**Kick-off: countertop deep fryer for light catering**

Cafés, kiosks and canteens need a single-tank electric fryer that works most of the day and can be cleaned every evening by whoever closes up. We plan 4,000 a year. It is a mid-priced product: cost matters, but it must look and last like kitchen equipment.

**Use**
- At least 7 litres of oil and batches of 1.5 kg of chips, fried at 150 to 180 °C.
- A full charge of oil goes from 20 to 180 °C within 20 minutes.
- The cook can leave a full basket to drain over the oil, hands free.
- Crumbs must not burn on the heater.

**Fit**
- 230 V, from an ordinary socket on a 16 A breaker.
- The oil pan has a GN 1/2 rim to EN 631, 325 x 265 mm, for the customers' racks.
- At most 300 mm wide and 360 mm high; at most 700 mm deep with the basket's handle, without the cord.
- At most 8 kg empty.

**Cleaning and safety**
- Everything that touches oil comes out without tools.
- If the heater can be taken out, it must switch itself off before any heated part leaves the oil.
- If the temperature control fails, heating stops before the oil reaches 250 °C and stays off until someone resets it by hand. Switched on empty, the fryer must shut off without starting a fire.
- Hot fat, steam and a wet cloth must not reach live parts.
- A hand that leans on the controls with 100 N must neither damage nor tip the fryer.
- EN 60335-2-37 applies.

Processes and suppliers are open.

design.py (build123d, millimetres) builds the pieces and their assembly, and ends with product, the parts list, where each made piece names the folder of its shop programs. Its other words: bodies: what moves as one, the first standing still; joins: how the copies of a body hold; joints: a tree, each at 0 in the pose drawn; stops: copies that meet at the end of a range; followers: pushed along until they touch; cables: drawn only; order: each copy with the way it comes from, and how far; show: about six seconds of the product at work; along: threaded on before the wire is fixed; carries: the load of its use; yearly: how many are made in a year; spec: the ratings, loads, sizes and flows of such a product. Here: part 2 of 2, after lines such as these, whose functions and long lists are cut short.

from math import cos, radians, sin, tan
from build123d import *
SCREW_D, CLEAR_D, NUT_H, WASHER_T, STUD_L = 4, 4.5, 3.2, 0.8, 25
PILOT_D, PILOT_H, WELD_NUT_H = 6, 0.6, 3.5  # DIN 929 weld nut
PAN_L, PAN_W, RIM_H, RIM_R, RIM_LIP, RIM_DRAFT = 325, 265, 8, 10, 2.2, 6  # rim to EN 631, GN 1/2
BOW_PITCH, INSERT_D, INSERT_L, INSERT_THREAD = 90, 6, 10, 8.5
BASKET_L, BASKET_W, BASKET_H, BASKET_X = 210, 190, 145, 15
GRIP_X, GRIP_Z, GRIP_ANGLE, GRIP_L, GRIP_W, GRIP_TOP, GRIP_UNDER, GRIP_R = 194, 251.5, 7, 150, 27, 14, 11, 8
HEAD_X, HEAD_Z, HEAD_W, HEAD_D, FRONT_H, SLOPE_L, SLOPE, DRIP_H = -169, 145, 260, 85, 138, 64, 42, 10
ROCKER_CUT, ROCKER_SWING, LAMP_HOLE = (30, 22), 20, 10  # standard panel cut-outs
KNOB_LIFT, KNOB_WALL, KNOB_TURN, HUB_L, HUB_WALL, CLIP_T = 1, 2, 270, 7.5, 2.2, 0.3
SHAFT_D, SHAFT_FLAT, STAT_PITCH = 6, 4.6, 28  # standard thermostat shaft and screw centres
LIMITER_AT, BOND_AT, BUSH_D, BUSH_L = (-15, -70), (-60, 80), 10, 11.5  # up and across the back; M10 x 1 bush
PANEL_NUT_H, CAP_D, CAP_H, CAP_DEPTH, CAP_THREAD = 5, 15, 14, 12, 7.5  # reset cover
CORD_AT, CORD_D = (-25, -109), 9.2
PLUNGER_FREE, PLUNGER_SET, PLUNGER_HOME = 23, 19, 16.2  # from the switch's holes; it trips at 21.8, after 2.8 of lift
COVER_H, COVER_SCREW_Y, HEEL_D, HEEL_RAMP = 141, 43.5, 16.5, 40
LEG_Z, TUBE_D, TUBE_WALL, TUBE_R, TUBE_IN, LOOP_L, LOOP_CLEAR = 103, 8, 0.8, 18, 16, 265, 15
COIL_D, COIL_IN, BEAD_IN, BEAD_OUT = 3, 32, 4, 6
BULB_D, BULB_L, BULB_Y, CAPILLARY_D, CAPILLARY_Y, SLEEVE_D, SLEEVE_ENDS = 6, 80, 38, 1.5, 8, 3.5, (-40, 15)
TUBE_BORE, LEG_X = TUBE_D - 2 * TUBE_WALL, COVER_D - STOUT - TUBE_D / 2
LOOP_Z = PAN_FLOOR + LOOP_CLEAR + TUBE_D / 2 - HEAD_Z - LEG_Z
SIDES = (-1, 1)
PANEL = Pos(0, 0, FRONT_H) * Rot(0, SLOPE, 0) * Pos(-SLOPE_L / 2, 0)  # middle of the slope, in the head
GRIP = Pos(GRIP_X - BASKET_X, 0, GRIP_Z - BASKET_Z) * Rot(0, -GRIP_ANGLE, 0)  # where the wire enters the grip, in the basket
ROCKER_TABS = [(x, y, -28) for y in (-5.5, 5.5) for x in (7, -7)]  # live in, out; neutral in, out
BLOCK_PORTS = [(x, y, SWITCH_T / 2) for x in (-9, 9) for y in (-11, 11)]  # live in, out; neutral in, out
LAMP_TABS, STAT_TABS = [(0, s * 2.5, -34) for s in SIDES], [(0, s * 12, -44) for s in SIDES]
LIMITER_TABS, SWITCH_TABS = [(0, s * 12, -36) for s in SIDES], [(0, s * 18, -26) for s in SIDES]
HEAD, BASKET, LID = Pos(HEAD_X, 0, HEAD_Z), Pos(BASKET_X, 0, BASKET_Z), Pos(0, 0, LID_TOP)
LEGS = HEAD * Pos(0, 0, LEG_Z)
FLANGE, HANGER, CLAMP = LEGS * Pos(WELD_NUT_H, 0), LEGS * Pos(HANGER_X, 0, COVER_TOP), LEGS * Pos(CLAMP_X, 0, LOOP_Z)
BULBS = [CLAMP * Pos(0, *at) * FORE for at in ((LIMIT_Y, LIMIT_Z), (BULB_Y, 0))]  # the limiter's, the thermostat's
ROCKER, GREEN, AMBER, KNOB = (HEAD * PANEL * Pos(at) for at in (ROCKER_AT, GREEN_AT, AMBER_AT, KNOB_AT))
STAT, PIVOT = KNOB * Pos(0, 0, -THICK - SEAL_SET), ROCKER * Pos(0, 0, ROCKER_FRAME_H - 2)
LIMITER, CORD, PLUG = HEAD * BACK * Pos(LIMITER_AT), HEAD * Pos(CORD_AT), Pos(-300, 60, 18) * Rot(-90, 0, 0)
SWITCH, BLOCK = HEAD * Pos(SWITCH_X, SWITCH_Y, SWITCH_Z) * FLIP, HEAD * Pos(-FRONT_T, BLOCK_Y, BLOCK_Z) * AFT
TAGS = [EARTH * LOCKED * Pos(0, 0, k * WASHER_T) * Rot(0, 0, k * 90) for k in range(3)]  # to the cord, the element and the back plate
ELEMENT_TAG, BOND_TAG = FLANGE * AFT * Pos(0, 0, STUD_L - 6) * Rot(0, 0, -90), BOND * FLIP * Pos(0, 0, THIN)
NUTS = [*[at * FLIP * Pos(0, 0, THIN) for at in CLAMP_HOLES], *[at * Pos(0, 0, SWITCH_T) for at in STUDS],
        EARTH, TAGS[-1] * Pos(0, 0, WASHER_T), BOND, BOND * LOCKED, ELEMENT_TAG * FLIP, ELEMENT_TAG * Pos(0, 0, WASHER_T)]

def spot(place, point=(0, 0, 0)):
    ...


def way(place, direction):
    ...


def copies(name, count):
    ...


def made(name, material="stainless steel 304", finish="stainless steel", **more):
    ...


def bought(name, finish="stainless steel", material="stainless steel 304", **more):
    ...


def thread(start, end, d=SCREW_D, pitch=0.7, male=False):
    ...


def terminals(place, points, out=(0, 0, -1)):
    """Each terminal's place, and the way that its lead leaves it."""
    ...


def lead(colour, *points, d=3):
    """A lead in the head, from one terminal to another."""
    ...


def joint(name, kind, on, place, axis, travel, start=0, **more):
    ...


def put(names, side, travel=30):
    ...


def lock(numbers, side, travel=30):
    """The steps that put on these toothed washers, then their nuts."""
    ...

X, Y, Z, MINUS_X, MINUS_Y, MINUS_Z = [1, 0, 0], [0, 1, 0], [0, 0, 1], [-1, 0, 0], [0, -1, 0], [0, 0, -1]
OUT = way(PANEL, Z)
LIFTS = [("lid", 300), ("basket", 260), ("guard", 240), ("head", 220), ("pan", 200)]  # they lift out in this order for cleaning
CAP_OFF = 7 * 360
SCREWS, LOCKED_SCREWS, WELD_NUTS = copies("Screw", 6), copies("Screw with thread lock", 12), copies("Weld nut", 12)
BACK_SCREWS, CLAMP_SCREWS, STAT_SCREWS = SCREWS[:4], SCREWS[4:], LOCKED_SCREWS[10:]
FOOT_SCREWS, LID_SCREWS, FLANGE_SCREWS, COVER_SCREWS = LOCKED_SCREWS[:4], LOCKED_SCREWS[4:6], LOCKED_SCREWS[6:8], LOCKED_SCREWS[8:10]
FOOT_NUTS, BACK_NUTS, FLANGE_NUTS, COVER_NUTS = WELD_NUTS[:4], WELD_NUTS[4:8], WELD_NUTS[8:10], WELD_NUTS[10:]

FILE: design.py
NUT_SHEETS = ["Foot rail-1", "Side panel-1", "Foot rail-2", "Side panel-2"] + 4 * ["Head box-1"] + 2 * ["Element flange-1"] + 2 * ["Element cover-1"]
RIBS, SENSORS = copies("Basket rib", 2), copies("Sensor", 2)

BROWN, BLUE, GREEN_YELLOW = "brown rubber", "blue rubber", "#8fb82a rubber"
cord_end, = terminals(CORD, [(0, 0, 16)], Z)

block_in, block_out = terminals(BLOCK, BLOCK_PORTS[::2], MINUS_Y), terminals(BLOCK, BLOCK_PORTS[1::2], Y)
rocker, interlock = terminals(ROCKER, ROCKER_TABS), terminals(SWITCH, SWITCH_TABS)
limiter, stat = terminals(LIMITER, LIMITER_TABS), terminals(STAT, STAT_TABS)
green, amber = terminals(GREEN, LAMP_TABS), terminals(AMBER, LAMP_TABS)
coil = terminals(LEGS, [(-COIL_IN, s * TUBE_R, 0) for s in SIDES], MINUS_X)
earth = [terminals(at, [(0, -14, WASHER_T + 0.5)], MINUS_Y)[0] for at in (*TAGS, ELEMENT_TAG, BOND_TAG)]
capsules = terminals(LIMITER, [(0, 20, -14)], Y) + terminals(STAT, [(0, -22, -30)], MINUS_Y)
elbows = terminals(LEGS, [(LEG_X, -TUBE_R, LOOP_Z)], MINUS_Y) + terminals(LEGS, [(LEG_X, TUBE_R, LOOP_Z)], Y)

THERMOSTAT = "capillary thermostat 60 to 190 C, 250 V 16 A, shaft with friction brake and end stops"
CUT_OUT = "thermal cut-out (safety limiter) 230 C, 250 V 16 A, capillary type, hand reset"
MAINS_SWITCH = "rocker switch 2-pole 250 V 16 A, 22 x 30, with splash cover"
MICROSWITCH = "microswitch 250 V 20 A, sprung overtravel plunger"

product = {
    "name": "Countertop electric deep fryer",
    "yearly": 4000,
    "pieces": {
        **made("Side panel"), **made("End panel"), **made("Foot rail"), **made("Foot", "rubber NBR", "black rubber"),
        **made("Head seat"), **made("Interlock peg", set=True),
        **made("Oil pan"), **made("Element guard"), **made("Lid"), **made("Lid handle", "bakelite", "black plastic"),
        **made("Basket rim"), **made("Basket rib"), **made("Binding wire"), **made("Basket hook"),
        **made("Handle wire"), **made("Grip pin"), **made("Basket grip", "bakelite", "black plastic"),
        **made("Head box"), **made("Mounting plate"), **made("Back plate"), **made("Locating pin", set=True),
        **made("Element cover"), **made("Element flange"), **made("Element sheath"),
        **made("Bulb clamp", flexible=True), **made("Bulb saddle", flexible=True), **made("Shaft seal", "silicone", "black rubber"),
        **made("Gasket", "silicone", "black rubber"),  # closed-cell silicone sponge
        **made("Knob", "PBT-GF30", "black plastic"),
        **made("Reset cover", "PBT-GF30", "black plastic", threads=[thread([0, 0, 0], [0, 0, CAP_THREAD], BUSH_D, 1)]),
        "Screw": bought("ISO7045 M4x6"), "Screw with thread lock": bought("ISO7045 M4x8"), "Earth screw": bought("ISO7045 M4x12"),
        "Nut": bought("ISO4032 M4"), "Panel nut": bought("ISO4035 M10x1"), "Toothed washer": bought("DIN 6798 toothed washer M4 A2"),
        "Basket mesh": bought("woven wire mesh, 0.8 wire at 5 pitch, cut and folded"),
        "Weld nut": bought("DIN 929 weld nut M4 A2", threads=[thread([0, 0, -PILOT_H], [0, 0, WELD_NUT_H])]),
        "Weld stud": bought("flangeless weld stud M4 x 25 A2", threads=[thread([0, 0, 0], [0, 0, STUD_L], male=True)]),
        "Insert": bought("blind knurled moulding insert M4", "brass", "brass", threads=[thread([0, 0, 0], [0, 0, -INSERT_THREAD])]),
        "Knob clip": bought("barbed spring clip for a 6 mm flatted shaft", material="stainless spring steel 301", flexible=True),
        "Earth tag": bought("ring terminal M4, 1.5 mm2", "brass", "brass"),
        "Heating coil": bought("heating coil 230 V 3000 W, NiCr 80/20, with cold pins", material="nichrome", grams=45),
        "Ceramic bead": bought("steatite end bead for an 8 mm tube", "white ceramic", "ceramic"),
        "Thermostat": bought(THERMOSTAT, "zinc steel", "ceramic", grams=70,
                             threads=[thread([0, s * STAT_PITCH / 2, 0], [0, s * STAT_PITCH / 2, -8]) for s in SIDES]),
        "Thermostat shaft": bought(THERMOSTAT),
        "Sensor": bought("capillary sensor phial 6 x 80, sold on its thermostat or limiter", grams=9),
        "Sleeve": bought("silicone insulating sleeve 1.5 x 3.5, sold on its capillary", "white rubber", "silicone"),
        "Limiter": bought(CUT_OUT, "zinc steel", "ceramic", grams=60, threads=[thread([0, 0, 0], [0, 0, BUSH_L], BUSH_D, 1, male=True)]),
        "Reset button": bought(CUT_OUT, "red plastic", "PBT-GF30 V0"),
        "Rocker switch": bought(MAINS_SWITCH, "black plastic", "PA6 V0"), "Rocker": bought(MAINS_SWITCH, "black plastic", "PA6 V0"),
        "Splash cover": bought(MAINS_SWITCH, "clear", "silicone"),
        "Green lamp": bought("neon indicator lamp 250 V 0.3 W, 12 mm, green", "#0c8a45 plastic", "PC V0"),
        "Amber lamp": bought("neon indicator lamp 250 V 0.3 W, 12 mm, amber", "#e08a1a plastic", "PC V0"),
        "Microswitch": bought(MICROSWITCH, "black plastic", "bakelite"), "Plunger": bought(MICROSWITCH, "red plastic", "PBT-GF30 V0"),
        "Terminal block": bought("porcelain terminal block, 2 ways, 250 V 24 A", "white ceramic", "ceramic"),
        "Cord grip": bought("strain-relief grommet with cord clamp, for 9.2 mm cord", "black plastic", "PA6 V0"),
        "Plug": bought("mains plug CEE 7/7 250 V 16 A on H07RN-F 3 x 1.5 cord", "black plastic", "PVC"),
    },

    "bodies": {
        "frame": copies("Side panel", 2), "pan": ["Oil pan-1"], "guard": ["Element guard-1"],
        "lid": ["Lid-1", "Lid handle-1", *copies("Insert", 2), *LID_SCREWS],
        "basket": ["Basket rim-1", *RIBS, "Basket mesh-1", "Binding wire-1", "Basket hook-1", "Handle wire-1", "Basket grip-1", *copies("Grip pin", 2)],
        "head": ["Head box-1", "Mounting plate-1", *copies("Locating pin", 2), "Back plate-1", *copies("Weld stud", 4),
                 *BACK_NUTS, *FLANGE_NUTS, *COVER_NUTS, *SCREWS, *FLANGE_SCREWS, *COVER_SCREWS, *STAT_SCREWS, *copies("Earth screw", 2),
                 *copies("Nut", len(NUTS)), *copies("Toothed washer", len(NUTS)), *copies("Earth tag", len(earth)),
                 "Element sheath-1", "Heating coil-1", *copies("Ceramic bead", 2), "Element flange-1", "Gasket-1", "Element cover-1",
                 *SENSORS, *copies("Sleeve", 2), "Bulb clamp-1", "Bulb saddle-1", "Thermostat-1", "Shaft seal-1", "Limiter-1", "Panel nut-1",
                 "Rocker switch-1", "Splash cover-1", "Green lamp-1", "Amber lamp-1", "Microswitch-1", "Terminal block-1", "Cord grip-1"],
        "knob": ["Knob-1", "Knob clip-1", "Thermostat shaft-1"], "rocker": ["Rocker-1"], "plunger": ["Plunger-1"],
        "cap": ["Reset cover-1"], "reset": ["Reset button-1"],
    },

    "joins": [
        # Spot, projection and stud welds; a TIG seam joins the top of each seat leg
        *[[f"Side panel-{k}", other, "weld"] for k in (1, 2) for other in (*copies("End panel", 2), f"Foot rail-{k}")],
        *[[rail, "End panel-1", "weld"] for rail in copies("Foot rail", 2)],  # the rear one
        ["Head seat-1", "End panel-1", "weld"], ["Mounting plate-1", "Head box-1", "weld"],
        *[[nut, sheet, "weld"] for nut, sheet in zip(WELD_NUTS, NUT_SHEETS)],
        *[[stud, sheet, "weld"] for stud, sheet in zip(copies("Weld stud", 4), 3 * ["Mounting plate-1"] + ["Element flange-1"])],
        # The basket's wires are resistance-welded where they meet; spot welds every 40 hold the mesh to rim, binding wire and ribs
        *[[rib, wire, "weld"] for rib in RIBS for wire in ("Basket rim-1", "Basket hook-1", "Handle wire-1")],
        *[["Basket mesh-1", wire, "weld"] for wire in ("Basket rim-1", "Binding wire-1", *RIBS)],
        *[[wire, "Handle wire-1", "weld"] for wire in ("Basket rim-1", *copies("Grip pin", 2))],
        ["Element sheath-1", "Element flange-1", "solder"],  # silver-brazed
        # The beads are set in silicone sealant that bears 200 C; these ends of the element are unheated
        *[[bead, part, "glue"] for bead in copies("Ceramic bead", 2) for part in ("Element sheath-1", "Heating coil-1")],
        *[[part, "Bulb saddle-1", "clamp"] for part in (*SENSORS, "Element sheath-1")],
        *[[part, "Bulb clamp-1", "clamp"] for part in ("Sensor-2", "Element sheath-1")],
        *[[pin, "Mounting plate-1", "stake"] for pin in copies("Locating pin", 2)], ["Interlock peg-1", "Head seat-1", "stake"],
        *[["Lid handle-1", insert, "overmould"] for insert in copies("Insert", 2)],
        *[["Basket grip-1", wire, "overmould"] for wire in ("Handle wire-1", *copies("Grip pin", 2))],
        *[[sleeve, "Gasket-1", "press"] for sleeve in copies("Sleeve", 2)],
        ["Knob clip-1", "Knob-1", "press"], ["Knob clip-1", "Thermostat shaft-1", "clamp"],
        *[[part, "Head box-1", "snap"] for part in ("Rocker switch-1", "Green lamp-1", "Amber lamp-1", "Cord grip-1")],
    ],
    "joints": [
        *[joint(name, "slide", on, place, Z, travel, loose=True, after=dict(LIFTS[:k])) for k, ((name, travel), on, place) in
          enumerate(zip(LIFTS, ("pan", "pan", "pan", "frame", "frame"), (LID, LID, LID, HEAD, LID)))],  # the basket stands on the guard
        joint("knob", "hinge", "head", KNOB, way(PANEL, MINUS_Z), KNOB_TURN, holds_by=["Thermostat-1", "Thermostat shaft-1"]),
        joint("rocker", "hinge", "head", PIVOT, MINUS_Y, ROCKER_SWING, holds_by=["Rocker switch-1", "Rocker-1"]),
        joint("plunger", "slide", "head", SWITCH, MINUS_Z, PLUNGER_FREE - PLUNGER_SET, PLUNGER_HOME - PLUNGER_SET),
        joint("cap", "screw", "head", LIMITER, MINUS_X, CAP_OFF, pitch=1, comes_out=True),
        joint("reset", "slide", "head", LIMITER, X, 2, after={"cap": CAP_OFF}),
    ],
    "stops": [{"joint": "head", "at": 0, "between": ["Head box-1", "Head seat-1"]}],  # the ledge takes the weight; pins, peg and the seat's face take the tilt
    "followers": [{"joint": "plunger", "between": ["Plunger-1", "Interlock peg-1"], "toward": 1}],  # lifting the head opens the circuit
    "cables": [  # the leads end in crimped receptacles and sleeves, which aren't drawn
        {"d": CORD_D, "finish": "black rubber", "through": [  # the cord is 1.5 m long, and drawn shorter
            ["head", cord_end[0], MINUS_Z], ["head", spot(CORD, (0, 0, -6)), MINUS_Z], ["head", spot(CORD, (-6, -22, -34)), [-0.2, -0.7, -0.7]],
            ["frame", [-232, -220, 9], [-0.3, -0.7, -0.5]], ["frame", [-300, -195, CORD_D / 2], Y], ["frame", spot(PLUG), Y]]},
        lead(BROWN, cord_end, block_in[0]), lead(BLUE, cord_end, block_in[1]),
        # Earth goes to the head's stud, and from there to the element and the back plate; these enclose all that is live, and the body has no lead
        lead(GREEN_YELLOW, cord_end, earth[0]), lead(GREEN_YELLOW, earth[1], *terminals(HEAD, [(-30, 8, 40)], Z), earth[3]),
        lead(GREEN_YELLOW, earth[2], *terminals(HEAD, [(-50, 75, 80)], MINUS_Y), earth[4]),  # a loop, so that the back comes off still earthed
        # Live runs through rocker, interlock, limiter and thermostat to the element; neutral returns through the rocker
        lead(BROWN, block_out[0], rocker[0]), lead(BROWN, rocker[1], interlock[0]),
        lead(BROWN, interlock[1], *terminals(HEAD, [(-34, -20, 72)], MINUS_Y), limiter[0]), lead(BROWN, limiter[1], stat[0]),
        lead(BROWN, stat[1], coil[1]), lead(BLUE, coil[0], rocker[3]), lead(BLUE, rocker[2], block_out[1]),
        # The green lamp shows power; the amber one lies across the element
        lead(BROWN, rocker[1], green[0], d=2), lead(BLUE, green[1], rocker[3], d=2),
        lead(BROWN, stat[1], amber[1], d=2), lead(BLUE, amber[0], coil[0], d=2),
        # The capillaries, tubes of liquid, run down between the legs to the bulbs; in the head they are sleeved all the way
        *[lead("stainless steel", capsule, *terminals(LEGS, [(x, s * CAPILLARY_Y, 0) for x in SLEEVE_ENDS], X),
               *terminals(LEGS, [(LEG_X, s * CAPILLARY_Y, z) for z in (-TUBE_R, LOOP_Z + TUBE_R)]),
               elbow, *terminals(bulb, [(0, 0, -BULB_L / 2)]), d=CAPILLARY_D) for s, capsule, elbow, bulb in zip(SIDES, capsules, elbows, BULBS)],
    ],
    "order": [  # the body is welded in a jig whose pins go through the foot holes
        {"put": [*copies("Foot rail", 2), "End panel-2"]}, put(["End panel-1"], Z), put(FOOT_NUTS[::2], Z),
        {"group": "right", "steps": [{"put": ["Side panel-1"]}, put(FOOT_NUTS[1:2], Z)]}, put(["@right"], MINUS_Y),
        {"group": "left", "steps": [{"put": ["Side panel-2"]}, put(FOOT_NUTS[3:], Z)]}, put(["@left"], Y),
        {"group": "seat", "steps": [{"put": ["Head seat-1"]}, put(["Interlock peg-1"], Z, 80)]},
        put(["@seat"], MINUS_X), put(copies("Foot", 4), MINUS_Z), put(FOOT_SCREWS, MINUS_Z),
        put(["Oil pan-1"], Z, 210),
        {"group": "flange", "steps": [{"put": ["Element flange-1"]}, put([*FLANGE_NUTS, "Weld stud-4"], MINUS_X)]},
        {"group": "element", "steps": [  # coil and oxide go into the straight tube, which is then rolled down and bent
            {"put": ["Heating coil-1"]}, {"put": ["Element sheath-1"], "along": "Heating coil-1"},
            put(["@flange"], MINUS_X, 45), put(copies("Ceramic bead", 2), MINUS_X), put(["Gasket-1"], MINUS_X, 45)]},
        {"group": "cover", "steps": [{"put": ["Element cover-1"]}, {"put": COVER_NUTS, "path": [[5, 0, 0], [0, 0, -COVER_H]]}]},
        {"group": "back", "steps": [
            {"put": ["Back plate-1"]}, put(["Limiter-1", "Reset button-1"], X), put(["Panel nut-1"], MINUS_X),
            put(["Earth tag-5"], X), put(["Earth screw-2"], X), *lock([8], MINUS_X), *lock([9], MINUS_X)]},
        {"group": "plate", "steps": [{"put": ["Mounting plate-1"]}, put(copies("Weld stud", 3), MINUS_X)]},
        {"group": "thermostat", "steps": [{"put": ["Thermostat-1", "Thermostat shaft-1"]}, put(["Shaft seal-1"], OUT)]},
        {"group": "knob", "steps": [{"put": ["Knob-1"]}, put(["Knob clip-1"], way(PANEL, MINUS_Z))]},
        {"group": "head", "steps": [
            {"put": ["Head box-1"]},
            *[{"put": BACK_NUTS[k::2], "path": [[5, 0, 0], [0, -s * 20, 0], [-20, 0, 0]]} for k, s in enumerate(SIDES)],
            put(["@plate"], MINUS_X, HEAD_D), put(copies("Locating pin", 2), X),
            {"put": ["@thermostat"], "path": [way(PANEL, (0, 0, -26)), [-HEAD_D, 0, 0]]}, put(STAT_SCREWS, OUT),
            # The bulbs hang on their thermostat and limiter. They are led out through the head's front and the loose flange,
            # and their capillaries are slipped into the gasket's slits, before the element is pushed home and screwed on
            put(copies("Sleeve", 2), MINUS_X, HEAD_D + 20), put(["@element"], X, 45),
            put(["Bulb clamp-1"], MINUS_Z), put(SENSORS, Z), put(["Bulb saddle-1"], Z), put(CLAMP_SCREWS, Z), *lock([1, 2], MINUS_Z),
            put(FLANGE_SCREWS, MINUS_X, HEAD_D + 10),
            *[put([name], MINUS_X, HEAD_D) for name in ("Nut-10", "Toothed washer-10", "Earth tag-4")], *lock([11], MINUS_X, HEAD_D),
            put(["@cover"], Z, 170), put(COVER_SCREWS, MINUS_X, HEAD_D + 10),
            put(["Rocker switch-1", "Rocker-1", "Splash cover-1"], OUT, 40), put(["Green lamp-1", "Amber lamp-1"], OUT, 40),
            put(["Microswitch-1", "Plunger-1"], MINUS_X, HEAD_D), put(["Terminal block-1"], MINUS_X, HEAD_D), *lock([3, 4, 5], MINUS_X, HEAD_D),
            put(["Cord grip-1", "Earth screw-1"], MINUS_Z),
            *[{"put": [name], "path": [[0, 0, 14], [-45, 0, 0]]} for name in ("Toothed washer-6", "Nut-6", *copies("Earth tag", 3), "Toothed washer-7", "Nut-7")],
            {"put": ["@back"], "path": [[0, 0, -DRIP_H], [-45, 0, 0]]}, put(BACK_SCREWS, MINUS_X), put(["Reset cover-1"], MINUS_X), put(["@knob"], OUT)]},
        put(["@head"], Z, 210), put(["Plug-1"], Z),  # the plug comes moulded on the cord
        put(["Element guard-1"], Z, 240),
        {"group": "grip", "steps": [{"put": ["Handle wire-1"]}, put(copies("Grip pin", 2), Z), put(["Basket grip-1"], way(GRIP, X), GRIP_L)]},  # moulded round them
        {"group": "basket", "steps": [
            {"put": ["Basket rim-1"]}, put(RIBS, MINUS_Z), put(["Basket hook-1"], MINUS_X), put(["@grip"], X),
            put(["Basket mesh-1"], Z, BASKET_H), put(["Binding wire-1"], Z)]},
        put(["@basket"], Z, 210),
        {"group": "handle", "steps": [{"put": copies("Insert", 2)}, put(["Lid handle-1"], Z)]},  # moulded round the inserts
        {"group": "lid", "steps": [{"put": ["Lid-1"]}, put(["@handle"], Z), put(LID_SCREWS, MINUS_Z)]},
        put(["@lid"], Z, 60),
    ],
    "show": [{"move": {"rocker": ROCKER_SWING}, "seconds": 0.4}, {"light": True, "seconds": 0.4}, {"move": {"knob": 250}, "seconds": 1.2},
             {"move": {"lid": 180}, "seconds": 1}, {"move": {"basket": 170}, "seconds": 1.2}, {"move": {"basket": 0}, "seconds": 1},
             {"move": {"lid": 0}, "seconds": 0.8}],
    "carries": [{"on": ["Oil pan-1"], "newtons": 90}],  # 8 litres of oil and 1.5 kg of food
    "spec": {"volts": 230, "watts": 3000, "size": [None, PAN_W, None],  # 13 A, behind the socket's 16 A breaker
             "hot": {"Element sheath-1": 320, "Heating coil-1": 500},  # only the runs under the oil; the ends stay under 120 C
             "loads": [{"on": "Element cover-1", "newtons": 60, "way": [5, 0, -2], "at": spot(HANGER)},  # the hook of the full basket, hung up to drip
                       {"on": "Head box-1", "newtons": 100, "way": MINUS_Z}]},  # a hand that leans on the head
}
